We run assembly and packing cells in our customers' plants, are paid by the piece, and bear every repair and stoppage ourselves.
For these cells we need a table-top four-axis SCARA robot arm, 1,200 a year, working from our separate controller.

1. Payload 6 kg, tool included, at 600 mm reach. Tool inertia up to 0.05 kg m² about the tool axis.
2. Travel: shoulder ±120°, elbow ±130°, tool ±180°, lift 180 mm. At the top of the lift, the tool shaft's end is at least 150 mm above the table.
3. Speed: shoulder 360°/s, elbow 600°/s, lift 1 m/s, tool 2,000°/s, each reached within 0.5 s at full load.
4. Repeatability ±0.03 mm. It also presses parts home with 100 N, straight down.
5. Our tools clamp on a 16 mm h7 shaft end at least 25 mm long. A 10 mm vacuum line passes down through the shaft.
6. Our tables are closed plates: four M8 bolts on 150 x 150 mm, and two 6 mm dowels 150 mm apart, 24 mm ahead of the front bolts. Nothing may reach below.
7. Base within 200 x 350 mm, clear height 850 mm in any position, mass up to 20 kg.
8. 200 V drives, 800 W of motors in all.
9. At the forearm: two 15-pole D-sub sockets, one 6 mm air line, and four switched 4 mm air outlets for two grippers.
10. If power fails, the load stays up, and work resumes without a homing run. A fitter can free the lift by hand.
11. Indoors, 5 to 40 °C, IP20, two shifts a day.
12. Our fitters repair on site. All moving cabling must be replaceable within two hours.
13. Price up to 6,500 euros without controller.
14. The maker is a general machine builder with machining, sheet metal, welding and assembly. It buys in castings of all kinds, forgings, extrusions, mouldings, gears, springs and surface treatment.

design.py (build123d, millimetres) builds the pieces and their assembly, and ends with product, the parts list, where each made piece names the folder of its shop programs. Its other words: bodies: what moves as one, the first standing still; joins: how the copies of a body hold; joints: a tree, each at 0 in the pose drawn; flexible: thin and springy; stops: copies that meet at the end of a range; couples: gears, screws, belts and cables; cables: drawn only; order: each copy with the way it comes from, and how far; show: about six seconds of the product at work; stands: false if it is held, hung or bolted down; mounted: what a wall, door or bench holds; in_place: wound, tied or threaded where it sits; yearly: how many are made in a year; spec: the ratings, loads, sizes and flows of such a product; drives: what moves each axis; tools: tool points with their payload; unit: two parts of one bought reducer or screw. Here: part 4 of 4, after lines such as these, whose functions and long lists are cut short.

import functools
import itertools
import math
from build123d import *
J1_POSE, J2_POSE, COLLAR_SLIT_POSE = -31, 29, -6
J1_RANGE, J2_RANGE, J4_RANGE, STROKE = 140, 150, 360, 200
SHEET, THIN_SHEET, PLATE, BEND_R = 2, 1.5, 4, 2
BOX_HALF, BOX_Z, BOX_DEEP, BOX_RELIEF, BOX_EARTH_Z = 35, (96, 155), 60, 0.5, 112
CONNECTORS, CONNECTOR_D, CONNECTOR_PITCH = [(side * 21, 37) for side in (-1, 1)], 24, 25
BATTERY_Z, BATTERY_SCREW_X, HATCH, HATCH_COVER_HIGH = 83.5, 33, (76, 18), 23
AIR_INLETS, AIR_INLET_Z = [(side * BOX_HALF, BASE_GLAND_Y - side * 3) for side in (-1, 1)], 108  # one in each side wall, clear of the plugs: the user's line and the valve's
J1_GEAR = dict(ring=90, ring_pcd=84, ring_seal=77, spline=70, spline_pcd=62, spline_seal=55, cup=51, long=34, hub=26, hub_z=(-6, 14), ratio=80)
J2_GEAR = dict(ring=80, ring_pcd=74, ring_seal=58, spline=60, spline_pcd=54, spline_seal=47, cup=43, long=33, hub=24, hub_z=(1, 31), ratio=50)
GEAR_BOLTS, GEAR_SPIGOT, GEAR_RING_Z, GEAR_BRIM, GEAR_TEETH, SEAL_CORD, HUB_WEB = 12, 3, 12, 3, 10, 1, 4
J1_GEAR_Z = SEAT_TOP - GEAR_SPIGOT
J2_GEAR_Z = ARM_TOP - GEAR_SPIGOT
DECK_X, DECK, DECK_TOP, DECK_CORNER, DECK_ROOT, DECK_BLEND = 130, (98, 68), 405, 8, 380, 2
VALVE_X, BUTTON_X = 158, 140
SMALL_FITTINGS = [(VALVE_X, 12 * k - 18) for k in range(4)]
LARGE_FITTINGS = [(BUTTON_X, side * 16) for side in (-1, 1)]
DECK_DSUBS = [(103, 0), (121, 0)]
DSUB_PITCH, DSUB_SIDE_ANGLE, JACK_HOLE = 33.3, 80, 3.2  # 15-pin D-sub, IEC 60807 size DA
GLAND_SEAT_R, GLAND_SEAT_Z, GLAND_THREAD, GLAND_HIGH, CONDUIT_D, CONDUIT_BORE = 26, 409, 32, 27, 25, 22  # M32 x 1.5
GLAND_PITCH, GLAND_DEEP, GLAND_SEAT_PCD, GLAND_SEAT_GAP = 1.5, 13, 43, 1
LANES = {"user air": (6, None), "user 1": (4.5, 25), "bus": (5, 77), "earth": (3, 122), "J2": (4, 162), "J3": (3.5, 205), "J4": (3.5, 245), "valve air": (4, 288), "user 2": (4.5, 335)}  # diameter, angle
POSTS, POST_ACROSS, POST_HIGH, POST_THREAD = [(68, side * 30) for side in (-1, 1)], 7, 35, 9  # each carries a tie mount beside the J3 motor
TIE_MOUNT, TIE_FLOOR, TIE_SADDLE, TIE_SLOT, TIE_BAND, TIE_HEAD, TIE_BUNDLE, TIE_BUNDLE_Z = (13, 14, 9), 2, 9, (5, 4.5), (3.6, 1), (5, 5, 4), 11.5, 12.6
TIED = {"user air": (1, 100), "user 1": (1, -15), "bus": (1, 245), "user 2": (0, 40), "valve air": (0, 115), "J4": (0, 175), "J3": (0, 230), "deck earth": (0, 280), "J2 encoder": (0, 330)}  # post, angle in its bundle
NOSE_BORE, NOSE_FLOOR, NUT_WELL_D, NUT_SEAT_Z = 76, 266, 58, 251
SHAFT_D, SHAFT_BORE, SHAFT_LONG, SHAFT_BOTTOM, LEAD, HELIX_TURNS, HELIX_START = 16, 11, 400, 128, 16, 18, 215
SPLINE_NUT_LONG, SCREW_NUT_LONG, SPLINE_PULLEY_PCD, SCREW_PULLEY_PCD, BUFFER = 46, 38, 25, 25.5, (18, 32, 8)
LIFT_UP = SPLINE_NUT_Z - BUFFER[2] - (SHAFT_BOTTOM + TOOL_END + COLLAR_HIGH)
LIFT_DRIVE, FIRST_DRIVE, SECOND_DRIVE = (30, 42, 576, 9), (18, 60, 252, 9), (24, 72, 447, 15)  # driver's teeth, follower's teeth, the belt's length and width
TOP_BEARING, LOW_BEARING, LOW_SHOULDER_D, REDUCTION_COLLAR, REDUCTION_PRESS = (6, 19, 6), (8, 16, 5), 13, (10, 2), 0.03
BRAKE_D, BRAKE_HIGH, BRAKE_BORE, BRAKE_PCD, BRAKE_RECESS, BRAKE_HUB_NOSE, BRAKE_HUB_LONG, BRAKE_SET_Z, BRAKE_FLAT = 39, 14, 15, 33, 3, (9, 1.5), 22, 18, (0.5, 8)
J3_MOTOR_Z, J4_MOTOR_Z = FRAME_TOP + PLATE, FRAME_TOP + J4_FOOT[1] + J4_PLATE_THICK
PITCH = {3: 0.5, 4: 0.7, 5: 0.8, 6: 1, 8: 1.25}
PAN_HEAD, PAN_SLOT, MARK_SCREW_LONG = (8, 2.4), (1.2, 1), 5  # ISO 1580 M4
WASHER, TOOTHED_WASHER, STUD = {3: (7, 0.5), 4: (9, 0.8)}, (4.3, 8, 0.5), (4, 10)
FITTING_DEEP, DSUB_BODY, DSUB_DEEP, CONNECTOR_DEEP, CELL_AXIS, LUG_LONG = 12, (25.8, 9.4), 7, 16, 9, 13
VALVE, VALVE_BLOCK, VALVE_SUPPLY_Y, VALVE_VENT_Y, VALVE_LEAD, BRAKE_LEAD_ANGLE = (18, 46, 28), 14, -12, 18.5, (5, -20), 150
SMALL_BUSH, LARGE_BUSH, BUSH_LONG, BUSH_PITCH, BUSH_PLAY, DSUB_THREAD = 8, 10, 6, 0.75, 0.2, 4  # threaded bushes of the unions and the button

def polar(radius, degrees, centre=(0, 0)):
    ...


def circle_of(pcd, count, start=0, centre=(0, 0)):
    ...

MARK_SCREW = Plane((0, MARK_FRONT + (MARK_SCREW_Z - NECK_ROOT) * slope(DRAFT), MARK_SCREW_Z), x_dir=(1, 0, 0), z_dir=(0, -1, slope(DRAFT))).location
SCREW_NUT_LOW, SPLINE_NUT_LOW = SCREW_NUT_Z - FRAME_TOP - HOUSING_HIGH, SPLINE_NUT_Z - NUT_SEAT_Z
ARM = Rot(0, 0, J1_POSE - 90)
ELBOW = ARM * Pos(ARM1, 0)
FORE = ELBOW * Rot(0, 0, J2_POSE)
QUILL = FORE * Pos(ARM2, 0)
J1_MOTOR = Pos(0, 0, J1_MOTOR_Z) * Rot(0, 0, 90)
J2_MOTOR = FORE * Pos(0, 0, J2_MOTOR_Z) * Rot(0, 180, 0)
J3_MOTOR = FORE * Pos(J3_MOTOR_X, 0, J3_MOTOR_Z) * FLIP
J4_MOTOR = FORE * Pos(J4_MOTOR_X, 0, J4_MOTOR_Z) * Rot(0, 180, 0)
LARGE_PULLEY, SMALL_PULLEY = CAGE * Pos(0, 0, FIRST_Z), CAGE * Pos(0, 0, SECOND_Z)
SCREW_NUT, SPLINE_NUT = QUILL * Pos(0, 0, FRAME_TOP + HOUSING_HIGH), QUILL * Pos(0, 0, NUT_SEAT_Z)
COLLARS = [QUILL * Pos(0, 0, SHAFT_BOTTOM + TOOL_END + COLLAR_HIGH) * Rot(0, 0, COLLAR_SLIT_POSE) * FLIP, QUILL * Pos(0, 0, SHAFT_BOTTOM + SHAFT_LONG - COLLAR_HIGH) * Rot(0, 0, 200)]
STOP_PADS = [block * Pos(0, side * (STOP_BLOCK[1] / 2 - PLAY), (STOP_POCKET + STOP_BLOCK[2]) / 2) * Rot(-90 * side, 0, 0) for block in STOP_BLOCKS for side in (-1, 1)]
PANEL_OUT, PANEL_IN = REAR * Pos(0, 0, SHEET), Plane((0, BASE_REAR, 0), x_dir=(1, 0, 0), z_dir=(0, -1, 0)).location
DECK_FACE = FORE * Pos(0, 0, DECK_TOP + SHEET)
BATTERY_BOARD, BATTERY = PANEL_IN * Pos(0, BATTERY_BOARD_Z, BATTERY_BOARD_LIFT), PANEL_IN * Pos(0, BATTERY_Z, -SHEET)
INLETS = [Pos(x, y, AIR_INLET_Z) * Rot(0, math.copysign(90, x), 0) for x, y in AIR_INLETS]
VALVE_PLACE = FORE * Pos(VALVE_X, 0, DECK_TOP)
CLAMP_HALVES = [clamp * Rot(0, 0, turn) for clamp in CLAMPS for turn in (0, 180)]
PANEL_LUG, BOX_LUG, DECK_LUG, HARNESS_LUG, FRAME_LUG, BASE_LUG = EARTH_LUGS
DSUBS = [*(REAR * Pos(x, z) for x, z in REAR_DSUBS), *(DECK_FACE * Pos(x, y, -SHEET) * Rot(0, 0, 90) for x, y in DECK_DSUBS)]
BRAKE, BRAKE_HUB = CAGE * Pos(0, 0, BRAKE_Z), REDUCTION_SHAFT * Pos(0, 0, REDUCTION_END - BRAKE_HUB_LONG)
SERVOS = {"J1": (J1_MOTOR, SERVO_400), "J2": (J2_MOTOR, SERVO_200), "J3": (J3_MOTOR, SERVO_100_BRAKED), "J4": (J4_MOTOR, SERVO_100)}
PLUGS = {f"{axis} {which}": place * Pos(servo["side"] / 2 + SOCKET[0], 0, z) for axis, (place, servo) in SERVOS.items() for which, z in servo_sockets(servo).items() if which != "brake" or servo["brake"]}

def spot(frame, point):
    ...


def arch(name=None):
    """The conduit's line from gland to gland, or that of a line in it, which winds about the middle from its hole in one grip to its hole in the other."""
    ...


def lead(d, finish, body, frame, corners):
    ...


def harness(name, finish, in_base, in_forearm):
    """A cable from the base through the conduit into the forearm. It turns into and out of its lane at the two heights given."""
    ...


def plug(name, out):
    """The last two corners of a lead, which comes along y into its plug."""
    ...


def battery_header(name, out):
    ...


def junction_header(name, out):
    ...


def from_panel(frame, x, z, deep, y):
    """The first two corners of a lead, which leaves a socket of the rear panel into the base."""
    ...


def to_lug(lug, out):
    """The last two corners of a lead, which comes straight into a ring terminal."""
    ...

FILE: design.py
def tied(name, x0, x1, d=None):
    """Two corners of a line, between which it runs along x through its cable tie."""
    post, angle = TIED[name]
    y, z = polar((TIE_BUNDLE - (d or LANES[name][0])) / 2, angle, (POSTS[post][1], J3_MOTOR_Z + POST_HIGH + TIE_BUNDLE_Z))
    return [(x0, y, z), (x1, y, z)]


def from_inlet(k):
    return [spot(INLETS[k], (0, 0, -FITTING_DEEP)), AIR_INLET_Z]


def up_to_union(place, z):
    return [(*place, z), (*place, DECK_TOP + SHEET - FITTING_DEEP)]


def up_to_valve(y, z):
    return [(VALVE_X, y, z), (VALVE_X, y, DECK_TOP - VALVE[2])]


def up_to_socket(k, z):
    return [(*DECK_DSUBS[k], z), (*DECK_DSUBS[k], DECK_TOP - DSUB_DEEP)]


def up_to_slot(start, x, z):
    """From a socket's two corners, up toward the rear panel's slot."""
    return [*start, (x, start[1].Y, z)]


CONDUIT = [  # the body that carries it, share of the way from gland to gland, height, slope
    ("base", 0, BOX_Z[1] + 15, 90), ("base", 0, 200, 90), ("base", 0.009, 262, 85), ("base", 0.022, 323, 85), ("base", 0.033, 386, 85), ("base", 0.05, 449, 81), ("base", 0.079, 505, 71), ("base", 0.133, 556, 57),
    ("inner arm", 0.298, 627, 28), ("inner arm", 0.415, 647, 13), ("inner arm", 0.54, 653, -1), ("inner arm", 0.659, 645, -15), ("inner arm", 0.77, 624, -31), ("inner arm", 0.866, 589, -45), ("inner arm", 0.94, 545, -61),
    ("forearm", 1, 450, -90), ("forearm", 1, GLAND_SEAT_Z + 15, -90)]
POWER, SIGNAL, AIR, EARTH = "orange plastic", "black plastic", "blue plastic", "green plastic"
(POWER_X, POWER_Z), (SIGNAL_X, SIGNAL_Z) = CONNECTORS


def power_pin(x, z, y):
    return from_panel(PANEL_OUT, POWER_X + x, POWER_Z + z, CONNECTOR_DEEP, y)


def user_pin(k, y):
    return from_panel(DSUBS[k], 0, 0, DSUB_DEEP, y)


# The mains breaker, the amplifiers, the fused supplies and the two-channel stop circuit are in the controller. Each channel cuts the amplifiers and opens one of the brakes' two poles.
# At servo-on the controller closes the poles one at a time, and reads both cores back: a short, a welded relay or a jammed release button then bars the start.
# Rail      source                        current                  load and its way
# 200 V J1  amplifier 1                   2.5 A, 8.5 A peak        J1 motor: power connector, 4 x 0.75 mm2
# 200 V J2  amplifier 2                   1.6 A, 5.8 A peak        J2 motor: power connector, conduit, 4 x 0.5 mm2
# 200 V J3  amplifier 3                   0.9 A, 3.1 A peak        J3 motor: power connector, conduit, 4 x 0.3 mm2
# 200 V J4  amplifier 4                   0.9 A, 3.1 A peak        J4 motor: power connector, conduit, 4 x 0.3 mm2
# 5 V       amplifiers' encoder supply    4 x 0.1 A                J1 encoder from the battery board; J2 to J4 by the bus cable and the junction board; a data pair to each amplifier
# 3.6 V     lithium cell under its cover  4 x 30 uA                the encoders' turn counters, through the battery board's diode and 470 ohm; its 0.22 F keep them for 18 minutes while the cell is changed
# BRAKE     24 V, 1 A fuse, two relays    0.46 A                   J3 and J4 brakes: channel 1 switches BRAKE+, channel 2 BRAKE-; bus cable, junction board, whose Zener diode makes them drop fast
# RELEASE   24 V, 1 A fuse of its own     0.46 A                   the same brakes through the two poles of the release button; it stays live in a stop
# 24 V      24 V, 0.25 A fuse of its own  2 x 0.02 A               two valve coils (outputs 1 and 2): bus cable, junction board; it stays live in a stop, so that the gripper holds
# earth     power connector                                        base, rear panel, cable box, forearm frame and, from there, user panel: each by a ring terminal and a toothed washer on a seat that is masked when coated
# screen    base's earth screw                                     the bus cable's screen: by its drain wire, which leaves the jacket at the battery board's plug
# user      two 15-pin sockets, 24 V 1 A a pin and 5 A a cable: 15 x 0.14 mm2
# air       6 bar: a 6 mm tube to the user panel, and a 4 mm tube to the valve, which feeds the four 4 mm outlets and vents through the panel
# The conduit's cables are made for twisting, with thin ETFE walls; the bus has 16 x 0.14 mm2 and a screen. Both clamps hold every line, and two ties carry those that go forward.
# The harness is made up and tested on the bench with rear panel, cable box, conduit and gland seat, and is changed as one. Its leads end in plugs, ring terminals and sockets that
# unscrew; these pass the upper shell's hole, and go sideways into the slit grips and the bracket. Whatever ends at the user panel has a loop that lets it rise 80 mm.
CABLES = [
    {"d": CONDUIT_D, "finish": "black plastic", "through": arch()},
    lead(6, POWER, "base", Location(), [*power_pin(5, -5, 78), (16, 78, 64), (-40, 82, 96), *plug("J1 power", 40)]),
    lead(4, SIGNAL, "base", Location(), [*battery_header("J1 encoder", 60)[::-1], (-32, 68, 77), *plug("J1 encoder", 32)]),
    lead(6, SIGNAL, "base", Location(), [*from_panel(PANEL_OUT, SIGNAL_X, SIGNAL_Z, CONNECTOR_DEEP, 78), *battery_header("controller", 68)]),
    lead(2, "red plastic", "base", Location(), [spot(BATTERY, (-26.5, 0, 13)), (-26.5, 104, BATTERY_Z), (4, 86, 96), *battery_header("battery", 57)]),
    lead(3, EARTH, "base", Location(), [*power_pin(6, 5, 108), (2, 108, 63), spot(PANEL_LUG, (LUG_LONG + 5, 0, 14)), spot(PANEL_LUG, (LUG_LONG - 3, 0, 4))]),
    lead(3, EARTH, "base", Location(), [*power_pin(8, 0, 86), (38, 92, 66), *to_lug(BASE_LUG, 25)]),
    lead(3, EARTH, "base", Location(), [*up_to_slot(power_pin(-3, 5, 116), 25, 70), (-17, 146, 119), *to_lug(BOX_LUG, 14)]),
    harness("J2", POWER, [*up_to_slot(power_pin(3, 9, 114), -13, 104), (-2, 185, 105), 125], [376, (-31, 28, 346), *plug("J2 power", 21)]),
    harness("J3", POWER, [*up_to_slot(power_pin(-1, 9, 115), 4, 85), (10, 138, 103), 116], [371, (32, -30, 351), *tied("J3", 44, 89), *plug("J3 power", 12)]),
    harness("J4", POWER, [*up_to_slot(power_pin(-7, 6, 115), 30, 57), (21, 133, 103), 110], [372, (11, -22, 366), *tied("J4", 47, 113), (149, -34, 355), *plug("J4 power", -21)]),
    harness("bus", SIGNAL, [*battery_header("forearm", 25)[::-1], (-5, 105, 118), 111], [367, (24, 20, 360), *tied("bus", 56, 86), *junction_header("base", 24)]),
    lead(1.5, EARTH, "base", Location(), [battery_header("forearm", 9)[0], (24, 124, 148), *to_lug(BASE_LUG, 8)]),  # the screen's drain wire
    harness("user 1", SIGNAL, [*up_to_slot(user_pin(0, 116), 1, 107), 116], [369, (40, 27, 363), *tied("user 1", 48, 75), (141, 40, 338), (156, 37, 352), (145, 13, 365), *up_to_socket(1, 363)]),
    harness("user 2", SIGNAL, [*up_to_slot(user_pin(1, 119), 4, 95), 120], [369, (43, -21, 362), *tied("user 2", 64, 118), (151, -25, 355), (139, -32, 393), (116, -21, 381), *up_to_socket(0, 379)]),
    harness("earth", EARTH, [*up_to_slot(power_pin(9, 4, 115), -19, 80), (-15, 154, 115), 117], [378, (-5, 10, 373), (-11, 15, 369), (-13, 24, 365), *to_lug(HARNESS_LUG, 13)]),
    lead(3, EARTH, "forearm", FORE, [*to_lug(FRAME_LUG, 10)[::-1], (0, -40, 317), *tied("deck earth", 64, 75, d=3), (94, -38, 328), (155, -32, 342), (152, -26, 361), *to_lug(DECK_LUG, 22)]),
    harness("user air", AIR, from_inlet(0), [366, (43, 18, 357), *tied("user air", 61, 92), (133, 32, 338), (165, 25, 336), (165, -6, 362), *up_to_union(LARGE_FITTINGS[1], 379)]),
    harness("valve air", AIR, from_inlet(1), [372, (44, -31, 358), *tied("valve air", 64, 100), (158, -34, 366), (176, -41, 353), (173, -11, 344), *up_to_valve(VALVE_SUPPLY_Y, 360)]),
    lead(6, AIR, "forearm", FORE, [*up_to_valve(VALVE_VENT_Y, 352)[::-1], *up_to_union(LARGE_FITTINGS[0], 359)]),
    lead(4, SIGNAL, "forearm", FORE, [*plug("J2 encoder", -17)[::-1], (-16, -33, 340), *tied("J2 encoder", 37, 79, d=4), *junction_header("J2 encoder", 18)]),
    lead(4, SIGNAL, "forearm", FORE, [*plug("J3 encoder", -22)[::-1], (96, 24, 375), (97, 22, 369), *junction_header("J3 encoder", 31)]),
    lead(3, SIGNAL, "forearm", FORE, [*plug("J3 brake", 21)[::-1], (99, -19, 360), *junction_header("J3 brake", 16)]),
    lead(3, SIGNAL, "forearm", FORE, [*(spot(BRAKE, (*polar(r, BRAKE_LEAD_ANGLE), BRAKE_HIGH / 2)) for r in (BRAKE_D / 2, 33)), (113, 23, 339), *junction_header("J4 brake", 16)]),
    lead(4, SIGNAL, "forearm", FORE, [*plug("J4 encoder", 18)[::-1], (175, 25, 371), (156, 14, 352), (128, 7, 345), *junction_header("J4 encoder", 16)]),
    lead(3, SIGNAL, "forearm", FORE, [spot(DECK_FACE, (BUTTON_X, 0, -19)), (BUTTON_X, 0, 381), (180, -11, 351), (175, -28, 339), (131, -9, 352), *junction_header("button", 25)]),
    lead(3, SIGNAL, "forearm", FORE, [*(spot(VALVE_PLACE, (x, *VALVE_LEAD)) for x in (1 - VALVE[0] / 2, -18)), (135, 11, 368), (171, -14, 357), (163, -25, 351), (120, -20, 348), *junction_header("valve", 32)]),
]

# Pieces, bodies and the order of assembly

COUNTS = {"Bottom screw": 4, "Stop screw": 4, "Panel screw": 6, "Connector screw": 8, "User socket": 4, "Jack post": 8, "Large air fitting": 3, "Conduit gland": 2, "Panel standoff": 4, "Board screw": 8,
          "Holder screw": 2, "Earth lug": 6, "Earth screw": 3, "Adapter screw": 4, "Large motor screw": 8, "J1 spline screw": GEAR_BOLTS, "J1 ring screw": GEAR_BOLTS, "J2 spline screw": GEAR_BOLTS,
          "J2 ring screw": GEAR_BOLTS, "Cover screw": 5, "Stop block": 2, "Block screw": 4, "Plate screw": 4, "Post": 2, "J4 plate screw": 4, "Small motor screw": 4, "J4 motor screw": 4, "Motor plug": 9, "Cage screw": 4,
          "Brake screw": 2, "Nut bearing ring": 2, "Nut flange screw": 12, "Pulley screw": 8, "Housing screw": 5, "Buffer": 2, "Stop collar": 2, "Collar screw": 2,
          "Bracket screw": 2, "Plate standoff": 4, "Insert": 8, "Shell screw": 4, "Deck screw": 4, "Small air fitting": 5,
          "Panel nut": 10, "Large lock nut": 3, "Small lock nut": 2, "Cable grip": 2, "Seat screw": 4, "Hatch screw": 2, "Toothed washer": 6, "Earth stud": 3, "Earth nut": 3, "Stop pad": 4,
          "Lid screw": 4, "Cap dowel": 2, "Cap screw": 2, "Spool screw": 4, "Large key": 2, "Small key": 2, "Large end screw": 2, "End washer": 2, "Small end screw": 2, "J3 motor flange": 2,
          "Screw pulley flange": 2, "J4 motor flange": 2, "Limiter": 2, "Keel screw": 2, "Gland seat": 2, "Harness clamp": 4, "Clamp screw": 4, "Box seat screw": 4, "Housing dowel": 2, "Tie mount": 3,
          "Mount screw": 3, "Cable tie": 2}
PULLEY_FLANGES = {"J3 motor pulley": ("J3 motor flange", LIFT_DRIVE[0]), "Screw pulley": ("Screw pulley flange", LIFT_DRIVE[1]), "J4 motor pulley": ("J4 motor flange", FIRST_DRIVE[0]),
                  "Large reduction pulley": ("Large pulley flange", FIRST_DRIVE[1]), "Small reduction pulley": ("Small pulley flange", SECOND_DRIVE[0]), "Spline pulley": ("Spline pulley flange", SECOND_DRIVE[1])}


def each(*items):
    """Names of copies: a piece's name stands for all of them, (name, first, last) for some, (name, k) for one."""
    spans = [(item, 1, COUNTS.get(item, 1)) if isinstance(item, str) else (item[0], item[1], item[-1]) for item in items]
    return [f"{name}-{k}" for name, first, last in spans for k in range(first, last + 1)]


def made(name, material, finish):
    return {name: {"folder": name.lower().replace(" ", "_"), "material": material, "finish": finish}}


def bought(name, what, finish, material, grams, threads=()):
    return {name: {"bought": what, "finish": finish, "material": material, "grams": grams, **({"threads": list(threads)} if threads else {})}}


def thread(male, d, pitch, start, end):
    return {"male": male, "d": d, "pitch": pitch, "from": list(start), "to": list(end)}


def bush(d):
    return [thread(True, d, BUSH_PITCH, (0, 0, 0), (0, 0, -BUSH_LONG))]


def tapped_circle(pcd, count, start, z0, z1):
    return [thread(False, 3, PITCH[3], (x, y, z0), (x, y, z1)) for x, y in circle_of(pcd, count, start)]


def reducer_pieces(axis, gear, what, grams):
    return {**bought(f"{axis} circular spline", what, "steel", "steel", grams[0], tapped_circle(gear["spline_pcd"], GEAR_BOLTS, 0, 0, GEAR_TEETH - 2)),
            **bought(f"{axis} bearing inner ring", what, "steel", "steel", grams[1]), **bought(f"{axis} bearing outer ring", what, "blackened steel", "steel", grams[2]),
            **bought(f"{axis} flexspline", what, "steel", "steel", grams[3]), **bought(f"{axis} wave generator", what, "steel", "steel", grams[4])}


def servo_pieces(axis, what, grams):
    looks, servo = {"motor": ("black paint", "aluminium"), "rotor": ("steel", "steel"), "encoder": ("dark grey plastic", "plastic"), "brake": ("grey paint", "steel")}, SERVOS[axis][1]
    (d, deep), tip = servo["end"], servo["shaft_long"]
    end = [thread(False, d, PITCH[d], (0, 0, tip), (0, 0, tip - deep))]
    return {name: piece for part, weight in grams.items() for name, piece in bought(f"{axis} {part}", f"{what}, keyed shaft", *looks[part], weight, end * (part == "rotor")).items()}


def washer_screws(d, long, grams, *names):
    shank_thread = [thread(True, d, PITCH[d], (0, 0, 0), (0, 0, WASHER[d][1] - long))]
    return {name: bought(name, f"socket cap screw M{d} x {long} with captive hardened washer, ISO 10644", "zinc steel", "steel", grams, shank_thread)[name] for name in names}


def belt(name, drive, grams):
    return bought(name, f"toothed belt {drive[2]}-3GT-{drive[3]}", "black rubber", "rubber", grams)


def standard(what, *names, **finish):
    return {name: {"bought": what, **finish} for name in names}


def put(way, travel, *items, frame=None):
    """A step: these copies come from this way of the link's frame."""
    turned = spot(frame, way) - spot(frame, (0, 0, 0)) if frame else Vector(way)
    return {"put": [name for item in items for name in ([item] if str(item).startswith("@") else each(item))], "from": [round(v, 6) for v in turned], "travel": travel}


def first(*items):
    return {"put": each(*items)}


def looped(name):
    return {"put": each(name), "in_place": "threaded"}


def flanged(pulley):
    """A group: the pulley with its flanges."""
    flange = PULLEY_FLANGES[pulley][0]
    return {"group": pulley, "steps": [first(pulley), *(put(way, 25, (flange, k + 1)) for k, way in enumerate((BELOW, ABOVE)[:COUNTS.get(flange, 1)]))]}


def earthed(way, travel, k, fastener):
    """The steps of an earth connection."""
    return [put(way, travel, item) for item in (("Toothed washer", k), ("Earth lug", k), fastener)]


def clamped(k):
    """A group: the two halves of a harness clamp, drawn shut round their grip."""
    halves = [(n, CLAMP_HALVES[n - 1]) for n in (2 * k - 1, 2 * k)]
    return {"group": f"clamp {k}", "steps": [first(("Cable grip", k)), *(put(AHEAD, 25, (name, n), frame=half) for name in ("Harness clamp", "Clamp screw") for n, half in halves)]}


def upright(place, z):
    return [place.position.X, place.position.Y, z]


ABOVE, BELOW, AHEAD, BEHIND, FRONT, BACK = (0, 0, 1), (0, 0, -1), (1, 0, 0), (-1, 0, 0), (0, -1, 0), (0, 1, 0)
WHITE, GREY = "#e4e6ee", "#85888e"
SPLINE_UNIT, BRAKE_UNIT = "ball screw spline 16 x 16, hollow, with two rotary nuts", "spring-applied brake 24 V 5 W 0.32 Nm, with hub"
J1_REDUCER, J2_REDUCER = (("J1 circular spline", "J1 bearing inner ring", "J1 bearing outer ring", "J1 flexspline"), ("J2 circular spline", "J2 bearing inner ring", "J2 bearing outer ring", "J2 flexspline"))
J3_RATIO, J4_RATIO = LIFT_DRIVE[1] / LIFT_DRIVE[0], FIRST_DRIVE[1] / FIRST_DRIVE[0] * SECOND_DRIVE[1] / SECOND_DRIVE[0]
J3_NEWTONS_PER_NM = 0.83 * J3_RATIO * math.tau / (LEAD / 1000)

product = {
    "name": "EC06 SCARA robot",
    "yearly": 1200,
    "pieces": {
        **made("Base", "aluminium A356", f"{GREY} paint"), **made("Inner arm", "aluminium A356", f"{WHITE} paint"), **made("Forearm frame", "aluminium A356", f"{WHITE} paint"),
        **made("Upper shell", "ABS V0", f"{WHITE} plastic"), **made("Lower shell", "ABS V0", f"{WHITE} plastic"),
        **made("Bottom plate", "steel DC01", "zinc steel"), **made("Rear panel", "steel DC01", f"{GREY} paint"), **made("Cable box", "steel DC01", f"{GREY} paint"),
        **made("Arm cover", "steel DC01", f"{WHITE} paint"), **made("User panel", "steel DC01", f"{WHITE} paint"),
        **made("J3 motor plate", "mild steel S235", "zinc steel"), **made("J4 motor plate", "aluminium 6061-T6", "aluminium"), **made("Conduit bracket", "mild steel S235", "zinc steel"),
        **made("Motor adapter", "aluminium 6061-T6", "aluminium"), **made("Nut housing", "aluminium 6061-T6", "aluminium"), **made("Reduction cage", "aluminium 6061-T6", "aluminium"),
        **made("Stop block", "steel C45", "zinc steel"), **made("Cage cap", "aluminium 6061-T6", "aluminium"), **made("Reduction shaft", "steel C45", "steel"),
        **made("J3 motor pulley", "aluminium 6061-T6", "aluminium"), **made("J4 motor pulley", "aluminium 6061-T6", "aluminium"), **made("Screw pulley", "aluminium 6061-T6", "aluminium"),

        **made("Large reduction pulley", "aluminium 6061-T6", "aluminium"), **made("Small reduction pulley", "aluminium 6061-T6", "aluminium"), **made("Spline pulley", "aluminium 6061-T6", "aluminium"),
        **made("Stop collar", "aluminium 6061-T6", "#7a645a aluminium"), **made("Buffer", "rubber NBR", "black rubber"),
        **made("Battery board", "FR4", "green plastic"), **made("Junction board", "FR4", "green plastic"), **made("Gland seat", "aluminium 6061-T6", f"{WHITE} paint"),
        **made("Box roof", "mild steel S235", f"{GREY} paint"), **made("Box floor", "steel DC01", f"{GREY} paint"), **made("Battery cover", "steel DC01", f"{GREY} paint"),
        **made("Channel lid", "steel DC01", "zinc steel"), **made("End washer", "steel DC01", "zinc steel"), **made("Stop pad", "rubber NBR", "grey rubber"),
        **made("Harness clamp", "aluminium 6061-T6", "aluminium"), **made("Hub cover", "aluminium 6061-T6", "aluminium"),
        **servo_pieces("J1", "AC servo motor 400 W 200 V 1.27 Nm with absolute encoder", dict(motor=850, rotor=280, encoder=70)),
        **servo_pieces("J2", "AC servo motor 200 W 200 V 0.64 Nm with oil seal and absolute encoder", dict(motor=600, rotor=190, encoder=70)),
        **servo_pieces("J3", "AC servo motor 100 W 200 V 0.32 Nm with 24 V brake and absolute encoder", dict(motor=310, rotor=90, brake=240, encoder=50)),
        **servo_pieces("J4", "AC servo motor 100 W 200 V 0.32 Nm with absolute encoder", dict(motor=310, rotor=80, encoder=50)),
        **bought("J4 brake", BRAKE_UNIT, "blackened steel", "steel", 85),
        **bought("J4 brake hub", BRAKE_UNIT, "steel", "steel", 28, [thread(False, 4, PITCH[4], (BRAKE_BORE / 2 - 0.1, 0, BRAKE_SET_Z), (TOP_BEARING[0] / 2, 0, BRAKE_SET_Z))]),
        **reducer_pieces("J1", J1_GEAR, "strain wave reducer size 20, 80:1, hat type with crossed roller bearing", (125, 210, 300, 70, 105)),
        **reducer_pieces("J2", J2_GEAR, "strain wave reducer size 17, 50:1, hat type with crossed roller bearing", (90, 135, 215, 50, 80)),
        **bought("Shaft", SPLINE_UNIT, "steel", "hardened steel", 285), **bought("Nut bearing ring", SPLINE_UNIT, "steel", "hardened steel", 80),
        **bought("Screw nut", SPLINE_UNIT, "steel", "hardened steel", 110, tapped_circle(SCREW_PULLEY_PCD, 4, 45, SCREW_NUT_LOW, SCREW_NUT_LOW + 8)),
        **bought("Spline nut", SPLINE_UNIT, "steel", "hardened steel", 130, tapped_circle(SPLINE_PULLEY_PCD, 4, 45, SPLINE_NUT_LOW + SPLINE_NUT_LONG, SPLINE_NUT_LOW + SPLINE_NUT_LONG - 8)),
        **belt("J3 belt", LIFT_DRIVE, 13), **belt("J4 first belt", FIRST_DRIVE, 6), **belt("J4 second belt", SECOND_DRIVE, 17),
        **{name: bought(name, f"flange for a 3GT pulley of {teeth} teeth", "aluminium", "aluminium", round(teeth / 36, 1))[name] for name, teeth in PULLEY_FLANGES.values()},
        **bought("Large key", "parallel key DIN 6885 A 5 x 5 x 14", "steel", "steel", 2.5), **bought("Small key", "parallel key DIN 6885 A 2 x 2 x 16", "steel", "steel", 0.5),
        "Circlip": {**bought("Circlip", "circlip DIN 471 16 x 1", "blackened steel", "spring steel", 0.8)["Circlip"], "flexible": True},
        "Wave washer": {**bought("Wave washer", "wave spring washer for a 19 mm bearing, 18.6 x 15.2 x 0.3, three waves", "steel", "spring steel", 0.2)["Wave washer"], "flexible": True},
        **bought("Post", "hexagon spacer M4 x 35, male and female", "zinc steel", "steel", 11,
                 [thread(True, 4, PITCH[4], (0, 0, 0), (0, 0, -POST_THREAD - 1)), thread(False, 4, PITCH[4], (0, 0, POST_HIGH), (0, 0, POST_HIGH - POST_THREAD))]),
        **washer_screws(4, 12, 2.5, "Plate screw"), **washer_screws(4, 20, 3, "Cage screw"), **washer_screws(4, 30, 4, "J4 plate screw"),
        **washer_screws(3, 16, 1.3, "J1 spline screw", "J2 spline screw"),  # at 4 kN each they press 136 MPa on the casting, and J1's twelve grip 220 Nm
        **bought("Toothed washer", "toothed lock washer DIN 6798 A 4.3", "zinc steel", "steel", 0.1), **bought("Limiter", "knurled compression limiter for M4, 6.5 x 3", "brass", "brass", 0.4),
        **bought("Shaft seal", "rotary shaft seal 14 x 24 x 6", "black rubber", "rubber NBR", 4), **bought("Dust seal", "axial lip seal 85", "black rubber", "rubber NBR", 6),
        **bought("Conduit gland", "swivel conduit gland M32 x 1.5", "black plastic", "PA6", 45, [thread(True, GLAND_THREAD, GLAND_PITCH, (0, 0, 0), (0, 0, -GLAND_DEEP))]),
        **bought("Cable grip", "slit strain relief insert 25 x 12, nine holes, 45 Shore A", "black rubber", "rubber NBR", 5), **bought("Slot grommet", "oval open grommet 56 x 24 for 2 mm sheet", "black rubber", "rubber EPDM", 2),
        **bought("Power connector", "circular flange socket, 20 poles, 250 V 10 A", "grey paint", "aluminium", 45), **bought("Signal connector", "circular flange socket, 24 poles, 50 V 3 A", "grey paint", "aluminium", 45),
        **bought("User socket", "D-sub socket, 15 poles, with threaded flange", "chrome", "steel", 8, tapped_circle(DSUB_PITCH, 2, 0, 0, -DSUB_THREAD)),
        **bought("Jack post", "D-sub jack post M3", "steel", "brass", 1, [thread(True, 3, PITCH[3], (0, 0, 0), (0, 0, -SHEET - DSUB_THREAD))]),
        **bought("Small air fitting", "push-in panel union for 4 mm tube, M8 x 0.75, thread pre-coated with dry sealant", "chrome", "brass", 6, bush(SMALL_BUSH)),
        **bought("Large air fitting", "push-in panel union for 6 mm tube, M10 x 0.75", "chrome", "brass", 9, bush(LARGE_BUSH)),
        **bought("Brake button", "push button switch, two poles, normally open, 60 V DC 1 A, M8 x 0.75", "steel", "brass", 4, bush(SMALL_BUSH)),
        **bought("Small lock nut", "panel nut M8 x 0.75, 10 across", "chrome", "brass", 1, [thread(False, SMALL_BUSH, BUSH_PITCH, (0, 0, 0), (0, 0, 3))]),
        **bought("Large lock nut", "panel nut M10 x 0.75, 12 across", "chrome", "brass", 1, [thread(False, LARGE_BUSH, BUSH_PITCH, (0, 0, 0), (0, 0, 3))]),
        **bought("Air valve", "manifold of two 5/2 solenoid valves, 24 V 0.4 W, for 60 C", "aluminium", "aluminium", 70,
                 [thread(False, SMALL_BUSH, BUSH_PITCH, (0, y, 0), (0, y, -BUSH_LONG)) for _, y in SMALL_FITTINGS]),
        **bought("Motor plug", "keyed angled servo plug", "black plastic", "PA6", 4), **bought("Earth lug", "crimped ring terminal M4", "brass", "brass", 1),
        **bought("Battery holder", "clip holder for an AA cell, with lead", "black plastic", "PA6", 6), **bought("Tie mount", "screw-on cable tie mount", "#d8d8d0 plastic", "PA6", 1),
        **bought("Mark screw", "slotted pan head screw ISO 1580 M4 x 5", "zinc steel", "steel", 1.2, [thread(True, 4, PITCH[4], (0, 0, 0), (0, 0, -MARK_SCREW_LONG))]),
        **bought("Cable tie", "cable tie 3.6 x 100", "black plastic", "PA6", 0.3),
        **standard("CELL AA", "Battery"), **standard("INSERT M3x5", "Insert"),  # the cell is a 3.6 V lithium ER14505
        **standard("STANDOFF M3x8", "Panel standoff"), **standard("STANDOFF M3x16", "Plate standoff"), **standard("STUD M4x10", "Earth stud"), **standard("ISO2338 3x16", "Cap dowel"), **standard("ISO2338 4x16", "Housing dowel"),
        **standard("BEARING 626", "Top bearing inner ring", "Top bearing outer ring"), **standard("BEARING 688", "Low bearing inner ring", "Low bearing outer ring"),
        **standard("ORING 49.5x1.5", "Adapter O-ring"), **standard("ORING 54x1", "J1 lower O-ring"), **standard("ORING 76x1", "J1 upper O-ring"),
        **standard("ORING 46x1", "J2 lower O-ring"), **standard("ORING 57x1", "J2 upper O-ring"),
        **standard("ISO4762 M3x8", "Small end screw"), **standard("ISO4762 M3x10", "Nut flange screw"), **standard("ISO4762 M3x12", "Shell screw", "Clamp screw"),
        **standard("ISO4762 M3x16", "Pulley screw"), **standard("ISO4762 M3x25", "Brake screw"), **standard("ISO4762 M3x30", "J1 ring screw", "J2 ring screw", "Spool screw"),
        **standard("ISO4762 M4x10", "Small motor screw", "Lid screw"), **standard("ISO4762 M4x12", "Bracket screw", "Collar screw", "J4 motor screw"), **standard("ISO4762 M4x16", "Housing screw"),
        **standard("ISO4762 M4x20", "Adapter screw"), **standard("ISO4762 M4x25", "Cap screw"), **standard("ISO4762 M5x12", "Large end screw"), **standard("ISO4762 M5x16", "Large motor screw"),
        **standard("ISO4762 M6x20", "Block screw"), **standard("ISO4762 M8x12", "Stop screw", finish="zinc steel"), **standard("ISO4026 M4x5", "Set screw"),
        **standard("ISO7380 M3x8", "Board screw", "Connector screw", "Holder screw", "Deck screw", finish="zinc steel"),
        **standard("ISO7380 M4x10", "Panel screw", "Hatch screw", "Keel screw"),
        **standard("ISO7380 M4x20", "Box seat screw"), **standard("ISO7380 M4x25", "Seat screw"),
        **standard("ISO7380 M4x8", "Bottom screw", "Cover screw", "Earth screw", "Mount screw", finish="zinc steel"),
        **standard("ISO4032 M3", "Panel nut"), **standard("ISO4032 M4", "Earth nut"),
        # Screws in metal are set with a thread locker of medium strength. None goes on the earth connections or the battery cover, nor near ABS, which it cracks: shell, keel and deck screws.
    },
    "bodies": {
        "base": each("Base"),
        "J1 rotor": each("J1 rotor", "J1 wave generator", ("Large key", 1), ("Large end screw", 1)),
        "inner arm": each("Inner arm", "Arm cover", "Cover screw", "J1 bearing outer ring", "J1 flexspline", "J1 upper O-ring", "J1 ring screw", ("Stop block", 1), ("Block screw", 1, 2), ("Stop pad", 1, 2),
                          ("Stop screw", 3, 4), "J2 circular spline", "J2 bearing inner ring", "J2 lower O-ring", "J2 spline screw"),
        "forearm": each("Forearm frame", "J2 bearing outer ring", "J2 flexspline", "J2 upper O-ring", "J2 ring screw", "Dust seal", ("Stop block", 2), ("Block screw", 3, 4), ("Stop pad", 3, 4), "J2 motor", "J2 encoder",
                        ("Large motor screw", 5, 8), "J3 motor plate", "Plate screw", "J3 motor", "J3 brake", "J3 encoder", "J3 belt", "Channel lid", "Lid screw", "Post", "J4 motor plate", "J4 plate screw", "J4 motor",
                        "J4 encoder", "Small motor screw", ("Motor plug", 3, 9), "J4 first belt", "J4 second belt", "Reduction cage", "Cage screw", "Cap dowel", "Cage cap", "Cap screw", "Top bearing outer ring",
                        "Low bearing outer ring", "J4 brake", "Brake screw", "Nut bearing ring", "Nut flange screw", "Nut housing", "Housing screw", "Conduit bracket", "Bracket screw", "Plate standoff", "Junction board",
                        ("Board screw", 5, 8), "Air valve", "Lower shell", "Limiter", "Keel screw", "Upper shell", "Insert", "Shell screw", "User panel", "Deck screw", ("Small air fitting", 2, 5),
                        ("Large air fitting", 2, 3), ("User socket", 3, 4), ("Jack post", 5, 8), "Brake button", ("Conduit gland", 2), ("Earth lug", 3, 5), ("Toothed washer", 3, 5), ("Earth screw", 1, 2),
                        ("Earth stud", 3), ("Earth nut", 3), "Tie mount", "Mount screw", ("Gland seat", 2), "Seat screw", ("Cable grip", 2), ("Small lock nut", 2), ("Large lock nut", 2, 3),
                        "J4 motor screw", "Wave washer", "Hub cover", "Housing dowel", ("Harness clamp", 3, 4), ("Clamp screw", 3, 4), "Cable tie"),
        "J2 rotor": each("J2 rotor", "J2 wave generator", ("Large key", 2), ("Large end screw", 2)),
        "J3 rotor": each("J3 rotor", "J3 motor pulley", "J3 motor flange", ("Small key", 1), ("End washer", 1), ("Small end screw", 1)),
        "J4 rotor": each("J4 rotor", "J4 motor pulley", "J4 motor flange", ("Small key", 2), ("End washer", 2), ("Small end screw", 2)),
        "reduction shaft": each("Reduction shaft", "Large reduction pulley", "Large pulley flange", "Small reduction pulley", "Small pulley flange", "Spool screw", "J4 brake hub", "Set screw",
                                "Top bearing inner ring", "Low bearing inner ring"),
        "spline nut": each("Spline nut", "Spline pulley", "Spline pulley flange", ("Pulley screw", 1, 4), ("Buffer", 1)),
        "screw nut": each("Screw nut", "Screw pulley", "Screw pulley flange", ("Pulley screw", 5, 8), ("Buffer", 2)),
        "shaft": each("Shaft", "Stop collar", "Collar screw", "Circlip"),
    },
    "joins": [
        ["Shaft seal-1", "Motor adapter-1", "press"], ["Dust seal-1", "Forearm frame-1", "press"],  # their rubber jackets are 0.3 oversize when free, and are drawn as fitted
        ["Battery-1", "Battery holder-1", "clamp"],
        ["Buffer-1", "Spline nut-1", "glue"], ["Buffer-2", "Screw nut-1", "glue"], *([collar, "Shaft-1", "clamp"] for collar in each("Stop collar")), ["Circlip-1", "Shaft-1", "snap"],
        *([pad, f"Stop block-{k // 2 + 1}", "glue"] for k, pad in enumerate(each("Stop pad"))), ["Box roof-1", "Cable box-1", "weld"], ["Box floor-1", "Cable box-1", "weld"],
        *([f"Cable grip-{k // 2 + 1}", half, "clamp"] for k, half in enumerate(each("Harness clamp"))), *([tie, mount, "linked"] for tie, mount in zip(each("Cable tie"), each(("Tie mount", 2, 3)))),
        *([key, f"{axis} rotor-1", "press"] for key, axis in zip(each("Large key", "Small key"), SERVOS)),
        *([copy, f"{pulley}-1", "press"] for pulley, (flange, _) in PULLEY_FLANGES.items() for copy in each(flange)),  # the seat's edge is then staked into the flange
        ["Small reduction pulley-1", "Reduction shaft-1", "press"], *([dowel, "Reduction cage-1", "press"] for dowel in each("Cap dowel")),
        *([dowel, "Forearm frame-1", "press"] for dowel in each("Housing dowel")), *([f"{which} bearing inner ring-1", "Reduction shaft-1", "press"] for which in ("Top", "Low")),
        *([insert, "Upper shell-1", "press"] for insert in each("Insert")),  # knurled, and melted in with a hot tip
        *([limiter, "Lower shell-1", "press"] for limiter in each("Limiter")),  # knurled
        *([standoff, "Rear panel-1", "press"] for standoff in each("Panel standoff")),  # self-clinching: the sheet flows into a groove under their heads
        *([standoff, "J3 motor plate-1", "press"] for standoff in each("Plate standoff")),  # self-clinching too
        *([stud, sheet, "press"] for stud, sheet in zip(each("Earth stud"), each("Rear panel", "Cable box", "User panel"))),  # self-clinching too
        *([copy, name.replace("power", "motor") + "-1", "press"] for copy, name in zip(each("Motor plug"), PLUGS)),  # each is pushed in until its latch catches
    ],
    "joints": [
        {"name": "shoulder", "type": "hinge", "on": "base", "moves": "inner arm", "at": upright(ARM, J1_GEAR_Z + 21), "axis": [0, 0, 1], "range": [-J1_RANGE - J1_POSE, J1_RANGE - J1_POSE]},
        {"name": "elbow", "type": "hinge", "on": "inner arm", "moves": "forearm", "at": upright(ELBOW, J2_GEAR_Z + 21), "axis": [0, 0, 1], "range": [-J2_RANGE - J2_POSE, J2_RANGE - J2_POSE]},
        {"name": "roll", "type": "hinge", "on": "forearm", "moves": "spline nut", "at": upright(QUILL, NUT_SEAT_Z), "axis": [0, 0, 1], "range": [-J4_RANGE, J4_RANGE]},
        {"name": "lift", "type": "slide", "on": "spline nut", "moves": "shaft", "at": upright(QUILL, NUT_SEAT_Z), "axis": [0, 0, 1], "range": [LIFT_UP - STROKE, LIFT_UP]},
        *({"name": name, "type": "hinge", "on": on, "moves": name, "at": upright(place, place.position.Z), "axis": [0, 0, 1]} for name, on, place in (
            ("J1 rotor", "base", J1_MOTOR), ("J2 rotor", "forearm", J2_MOTOR), ("J3 rotor", "forearm", J3_MOTOR), ("J4 rotor", "forearm", J4_MOTOR),
            ("reduction shaft", "forearm", LARGE_PULLEY), ("screw nut", "forearm", SCREW_NUT))),
    ],
    "stops": [{"joint": "lift", "at": LIFT_UP, "between": ["Stop collar-1", "Buffer-1"]}, {"joint": "lift", "at": LIFT_UP - STROKE, "between": ["Stop collar-2", "Buffer-2"]}],
    # Shoulder and elbow end in the controller; their pads meet the stop screws 2 degrees later. The lift's buffers give about 4 beyond its range
    "couples": [
        {"follows": "J1 rotor", "drive": "shoulder", "ratio": -J1_GEAR["ratio"], "between": ["J1 wave generator-1", "J1 flexspline-1"], "unit": True},
        {"follows": "J2 rotor", "drive": "elbow", "ratio": -J2_GEAR["ratio"] - 1, "between": ["J2 wave generator-1", "J2 circular spline-1"], "unit": True},
        {"follows": "screw nut", "drive": "lift", "ratio": -360 / LEAD, "between": ["Screw nut-1", "Shaft-1"], "unit": True},  # it also turns 1:1 with the roll, to keep the height
        {"follows": "J3 rotor", "drive": "screw nut", "between": ["J3 motor pulley-1", "Screw pulley-1"], "belt": "J3 belt-1"},
        {"follows": "reduction shaft", "drive": "roll", "between": ["Small reduction pulley-1", "Spline pulley-1"], "belt": "J4 second belt-1"},
        {"follows": "J4 rotor", "drive": "reduction shaft", "between": ["J4 motor pulley-1", "Large reduction pulley-1"], "belt": "J4 first belt-1"},
    ],
    "drives": [  # J1 and J2 are held to what their reducers bear; the J3 motor also turns with J4, so that the shaft keeps its height
        {"joint": "shoulder", "by": ["J1 motor-1", "J1 rotor-1"], "rated": 44, "peak": 96, "speed": 420, "brake": False},
        {"joint": "elbow", "by": ["J2 motor-1", "J2 rotor-1"], "rated": 21, "peak": 44, "speed": 720, "brake": False},
        {"joint": "lift", "by": ["J3 motor-1", "J3 rotor-1"], "rated": round(0.32 * J3_NEWTONS_PER_NM), "peak": round(0.95 * J3_NEWTONS_PER_NM), "speed": 1100, "brake": True, "with": "roll"},
        {"joint": "roll", "by": ["J4 motor-1", "J4 rotor-1"], "rated": round(0.9 * 0.32 * J4_RATIO, 1), "peak": round(0.9 * 0.95 * J4_RATIO, 1), "speed": 2660, "brake": True},  # or the load would wind the shaft down through the held screw nut
    ],
    "tools": [{"on": "Shaft-1", "at": upright(QUILL, SHAFT_BOTTOM), "payload_kg": 6}],
    "cables": CABLES,  # the first is the hollow conduit, and the blue ones are air tubes
    "order": [
        *map(flanged, PULLEY_FLANGES),
        *({"group": f"stop block {k + 1}", "steps": [first(("Stop block", k + 1)), *(put(ABOVE, 10, ("Stop pad", n + 1), frame=STOP_PADS[n]) for n in (2 * k, 2 * k + 1))]} for k in range(2)),
        {"group": "J1 drive", "steps": [
            first("Motor adapter"), put(BELOW, 15, "Shaft seal"), put(ABOVE, 10, "Adapter O-ring"), put(BELOW, 40, "J1 motor", "J1 rotor", "J1 encoder"), put(BELOW, 110, ("Large motor screw", 1, 4)),
            {"put": each(("Large key", 1)), "path": [[0, 5, 0], [0, 0, 25]]}, put(ABOVE, 30, "J1 wave generator"), put(ABOVE, 25, ("Large end screw", 1)), put(AHEAD, 15, ("Motor plug", 1, 2), frame=J1_MOTOR)]},
        {"group": "inner arm", "steps": [
            first("Inner arm"), put(BELOW, 40, "J1 upper O-ring"), put(BELOW, 45, *J1_REDUCER), put(BELOW, 50, "J1 ring screw"), put(BELOW, 15, "@stop block 1"), put(BELOW, 30, ("Block screw", 1, 2)),
            put(ABOVE, 20, ("Stop screw", 3, 4))]},
        {"group": "J2 drive", "steps": [
            first("J2 motor", "J2 rotor", "J2 encoder"), put(AHEAD, 35, ("Large key", 2), frame=J2_MOTOR), put(BELOW, 30, "J2 wave generator"), put(BELOW, 25, ("Large end screw", 2))]},
        {"group": "reduction cage", "steps": [first("Reduction cage"), put(ABOVE, 20, "Cap dowel")]},
        {"group": "reduction shaft", "steps": [first("Reduction shaft"), put(ABOVE, 90, "@Small reduction pulley"), put(BELOW, 10, "Low bearing inner ring", "Low bearing outer ring")]},
        *map(clamped, (1, 2)),
        {"group": "box seat", "steps": [first(("Gland seat", 1)), put(BELOW, 10, "@clamp 1"), put(BELOW, 25, "Box seat screw")]},
        {"group": "conduit bracket", "steps": [
            first("Conduit bracket"), put(ABOVE, 10, ("Gland seat", 2)), put(BELOW, 10, "@clamp 2"), put(BELOW, 30, "Seat screw"), put(ABOVE, 20, ("Conduit gland", 2))]},
        {"group": "screw nut", "steps": [
            first("Nut housing"), put(ABOVE, 30, ("Nut bearing ring", 2), "Screw nut"), put(ABOVE, 30, ("Nut flange screw", 7), ("Nut flange screw", 10)),  # these two are only snug as yet
            put(BELOW, 35, "@Screw pulley"), put(BELOW, 45, ("Pulley screw", 5, 8)), put(ABOVE, 10, ("Buffer", 2)),
            put(BELOW, 260, "Shaft")]},  # its open groove leads, and pushes the ball keeper out ahead of it; the nut has no belt yet, and spins freely
        {"group": "J3 drive", "steps": [
            first("J3 motor plate"), put(BELOW, 15, "Plate standoff"), put(ABOVE, 15, "Post"), put(ABOVE, 10, ("Tie mount", 2, 3)), put(ABOVE, 20, ("Mount screw", 2, 3)),
            put(ABOVE, 60, "J3 motor", "J3 rotor", "J3 brake", "J3 encoder"), put(ABOVE, 110, "Small motor screw"),
            put(AHEAD, 65, ("Small key", 1), frame=J3_MOTOR), put(BELOW, 30, "@J3 motor pulley"), put(BELOW, 10, ("End washer", 1)), put(BELOW, 15, ("Small end screw", 1)),
            put(ABOVE, 10, "Junction board"), put(ABOVE, 15, ("Board screw", 5, 8))]},
        {"group": "lift drive", "steps": [{"put": ["@J3 drive"]}, put(ABOVE, 220, "@screw nut"), looped("J3 belt")]},  # the belt goes on slack, over the shaft's lower end, and both ends are lowered together
        {"group": "J4 drive", "steps": [
            first("J4 motor", "J4 rotor", "J4 encoder"), put(AHEAD, 35, ("Small key", 2), frame=J4_MOTOR), put(BELOW, 35, "J4 motor plate"), put(ABOVE, 80, "J4 motor screw"),
            put(BELOW, 30, "@J4 motor pulley"), put(BELOW, 10, ("End washer", 2)), put(BELOW, 15, ("Small end screw", 2)), looped("J4 first belt")]},
        {"group": "lower shell", "steps": [first("Lower shell"), put(ABOVE, 50, "Limiter")]},
        {"group": "upper shell", "steps": [first("Upper shell"), put(BELOW, 10, ("Insert", 1, 4)), put(ABOVE, 10, ("Insert", 5, 8))]},
        {"group": "user panel", "steps": [
            first("User panel"), put(ABOVE, 15, ("Earth stud", 3)), put(ABOVE, 25, ("Large air fitting", 2, 3), "Brake button"), put(BELOW, 25, ("Small lock nut", 2), ("Large lock nut", 2, 3)),
            put(BELOW, 20, ("User socket", 3, 4)), put(ABOVE, 15, ("Jack post", 5, 8)), *earthed(BELOW, 20, 3, ("Earth nut", 3)), put(BELOW, 20, "Air valve"), put(ABOVE, 25, ("Small air fitting", 2, 5))]},
        {"group": "forearm", "steps": [
            first("Forearm frame"), put(BELOW, 35, "J2 upper O-ring"), put(BELOW, 40, *J2_REDUCER), put(BELOW, 45, "J2 ring screw"), put(BELOW, 15, "Dust seal"),
            put(ABOVE, 70, "@J2 drive"), put(ABOVE, 100, ("Large motor screw", 5, 8)),
            put(ABOVE, 90, ("Nut bearing ring", 1), "Spline nut"), put(ABOVE, 60, ("Nut flange screw", 1, 6)), put(ABOVE, 45, "@Spline pulley"), put(ABOVE, 45, ("Pulley screw", 1, 4)), put(BELOW, 10, ("Buffer", 1)),
            put(ABOVE, 20, "Housing dowel"), put(ABOVE, 45, "@reduction cage"), put(ABOVE, 60, "@reduction shaft"), put(ABOVE, 80, "J4 second belt"),  # this belt stays slack, and the spline nut free
            # The shaft slides down the spline nut's straight grooves, so that no nut has to turn. It lines up the screw nut, whose flange is tightened before the J3 plate is slid to tension its belt
            put(ABOVE, 220, "@lift drive"), put(ABOVE, 40, "Housing screw"), put(ABOVE, 30, ("Nut flange screw", 8, 9), ("Nut flange screw", 11, 12)), put(ABOVE, 40, "Plate screw"),
            put(ABOVE, 10, "Channel lid"), put(ABOVE, 15, "Lid screw"), put(ABOVE, 65, "@Large reduction pulley"), put(ABOVE, 45, "Spool screw"), put(ABOVE, 50, "@J4 drive"),
            put(ABOVE, 50, "Cage cap"), put(ABOVE, 30, "Cap screw"), put(ABOVE, 35, "Top bearing inner ring", "Top bearing outer ring"),  # pressed on by its inner ring, with a pin under the shaft
            put(ABOVE, 30, "Cage screw"), put(ABOVE, 40, "J4 plate screw"),  # the shaft now stands in both bearings: the cage, then the J4 plate, is slid to tension its belt
            put(ABOVE, 30, "Wave washer"), put(ABOVE, 35, "J4 brake", "J4 brake hub"), put(AHEAD, 30, "Set screw", frame=BRAKE_HUB), put(ABOVE, 15, "Hub cover"), put(ABOVE, 30, "Brake screw"),
            put(BELOW, 175, "@lower shell"), put(BELOW, 20, "Keel screw"), put(BELOW, 50, ("Stop collar", 1)), put(BACK, 30, ("Collar screw", 1), frame=COLLARS[0]),
            put(BELOW, 15, "@stop block 2"), put(BELOW, 10, ("Tie mount", 1)), put(BELOW, 30, ("Block screw", 3, 4), ("Mount screw", 1))]},
        {"group": "rear panel", "steps": [
            first("Rear panel"), put(BACK, 15, "Panel standoff", ("Earth stud", 1)), put(BACK, 10, "Slot grommet"), put(BACK, 25, "Power connector", "Signal connector"), put(FRONT, 15, ("User socket", 1, 2)),
            put(BACK, 20, "Connector screw", ("Jack post", 1, 4)), put(FRONT, 10, "Battery board"), put(FRONT, 20, ("Board screw", 1, 4), ("Panel nut", 1, 8)), *earthed(FRONT, 20, 1, ("Earth nut", 1))]},
        {"group": "battery cover", "steps": [first("Battery cover"), put(FRONT, 10, "Battery holder"), put(BACK, 15, "Holder screw"), put(FRONT, 20, ("Panel nut", 9, 10)), put(FRONT, 20, "Battery")]},
        {"group": "cable box", "steps": [
            first("Cable box"), put(ABOVE, 10, "Box roof"), put(BELOW, 10, "Box floor"), put(BACK, 15, ("Earth stud", 2)), *earthed(FRONT, 70, 2, ("Earth nut", 2)),
            *(put(way, 15, (f"{size} {name}", 1), frame=inlet) for size, inlet in zip(("Large", "Small"), INLETS) for way, name in ((ABOVE, "air fitting"), (BELOW, "lock nut"))),
            put(FRONT, 65, "@box seat"), put(ABOVE, 20, ("Conduit gland", 1))]},
        first("Base"), put(ABOVE, 20, ("Stop screw", 1, 2)), put(ABOVE, 15, "Mark screw", frame=MARK_SCREW), *earthed(BELOW, 180, 6, ("Earth screw", 3)), put(ABOVE, 10, "J1 lower O-ring"),
        put(ABOVE, 20, "@inner arm"), put(BELOW, 200, "J1 spline screw"), put(BELOW, 210, "@J1 drive"), put(BELOW, 200, "Adapter screw"),
        put(ABOVE, 10, "J2 lower O-ring"), put(ABOVE, 120, "@forearm"), put(BELOW, 60, "J2 spline screw"), put(BELOW, 10, "Arm cover"), put(BELOW, 15, "Cover screw"),
        put(BACK, 25, "@rear panel"), put(BACK, 10, "@cable box"), put(BACK, 20, "Panel screw"), put(BACK, 25, "@battery cover"), put(BACK, 20, "Hatch screw"), put(BELOW, 10, "Bottom plate"), put(BELOW, 15, "Bottom screw"),
        put(ABOVE, 10, "@conduit bracket"), put(ABOVE, 20, "Bracket screw"), put(BEHIND, 8, ("Motor plug", 3, 4), ("Motor plug", 8, 9), frame=FORE), put(AHEAD, 8, ("Motor plug", 5, 7), frame=FORE),
        *earthed(ABOVE, 15, 4, ("Earth screw", 1)), *earthed(ABOVE, 15, 5, ("Earth screw", 2)), {"put": each("Cable tie"), "in_place": "tied"},
        put(ABOVE, 235, "@upper shell"),  # it is slipped onto the conduit beforehand, and slides down it
        put(BELOW, 50, "Shell screw"), put(ABOVE, 40, "@user panel"), put(ABOVE, 15, "Deck screw"),
        put(ABOVE, 20, ("Stop collar", 2)), put(ABOVE, 10, "Circlip"), put(BACK, 30, ("Collar screw", 2), frame=COLLARS[1]),
    ],
    "show": [
        {"move": {"lift": -100}, "seconds": 0.7}, {"move": {"lift": 35}, "seconds": 0.6}, {"move": {"shoulder": 110, "elbow": -100, "roll": 180}, "seconds": 1.5},
        {"move": {"lift": -115}, "seconds": 0.7}, {"move": {"lift": 35}, "seconds": 0.6}, {"move": {"shoulder": -35, "elbow": 60, "roll": -180}, "seconds": 1.5},
        {"move": {"shoulder": 0, "elbow": 0, "roll": 0, "lift": 0}, "seconds": 0.8},
    ],
    "stands": False,
    "mounted": ["Base-1"],
    "spec": {
        "grams": 17000, "volts": 200, "watts": 800, "ip": 20,
        # The air runs from union to union in a 6 x 4 tube, which is one of the cables
        "flows": [{"of": "air", "bar": 6, "in": list(spot(INLETS[0], (0, 0, 4))), "out": [round(v, 1) for v in spot(DECK_FACE, (*LARGE_FITTINGS[1], 4))], "bore": 4}],
        "loads": [{"on": "Shaft-1", "newtons": 100, "way": [0, 0, 1], "at": upright(QUILL, SHAFT_BOTTOM)}],
    },
}
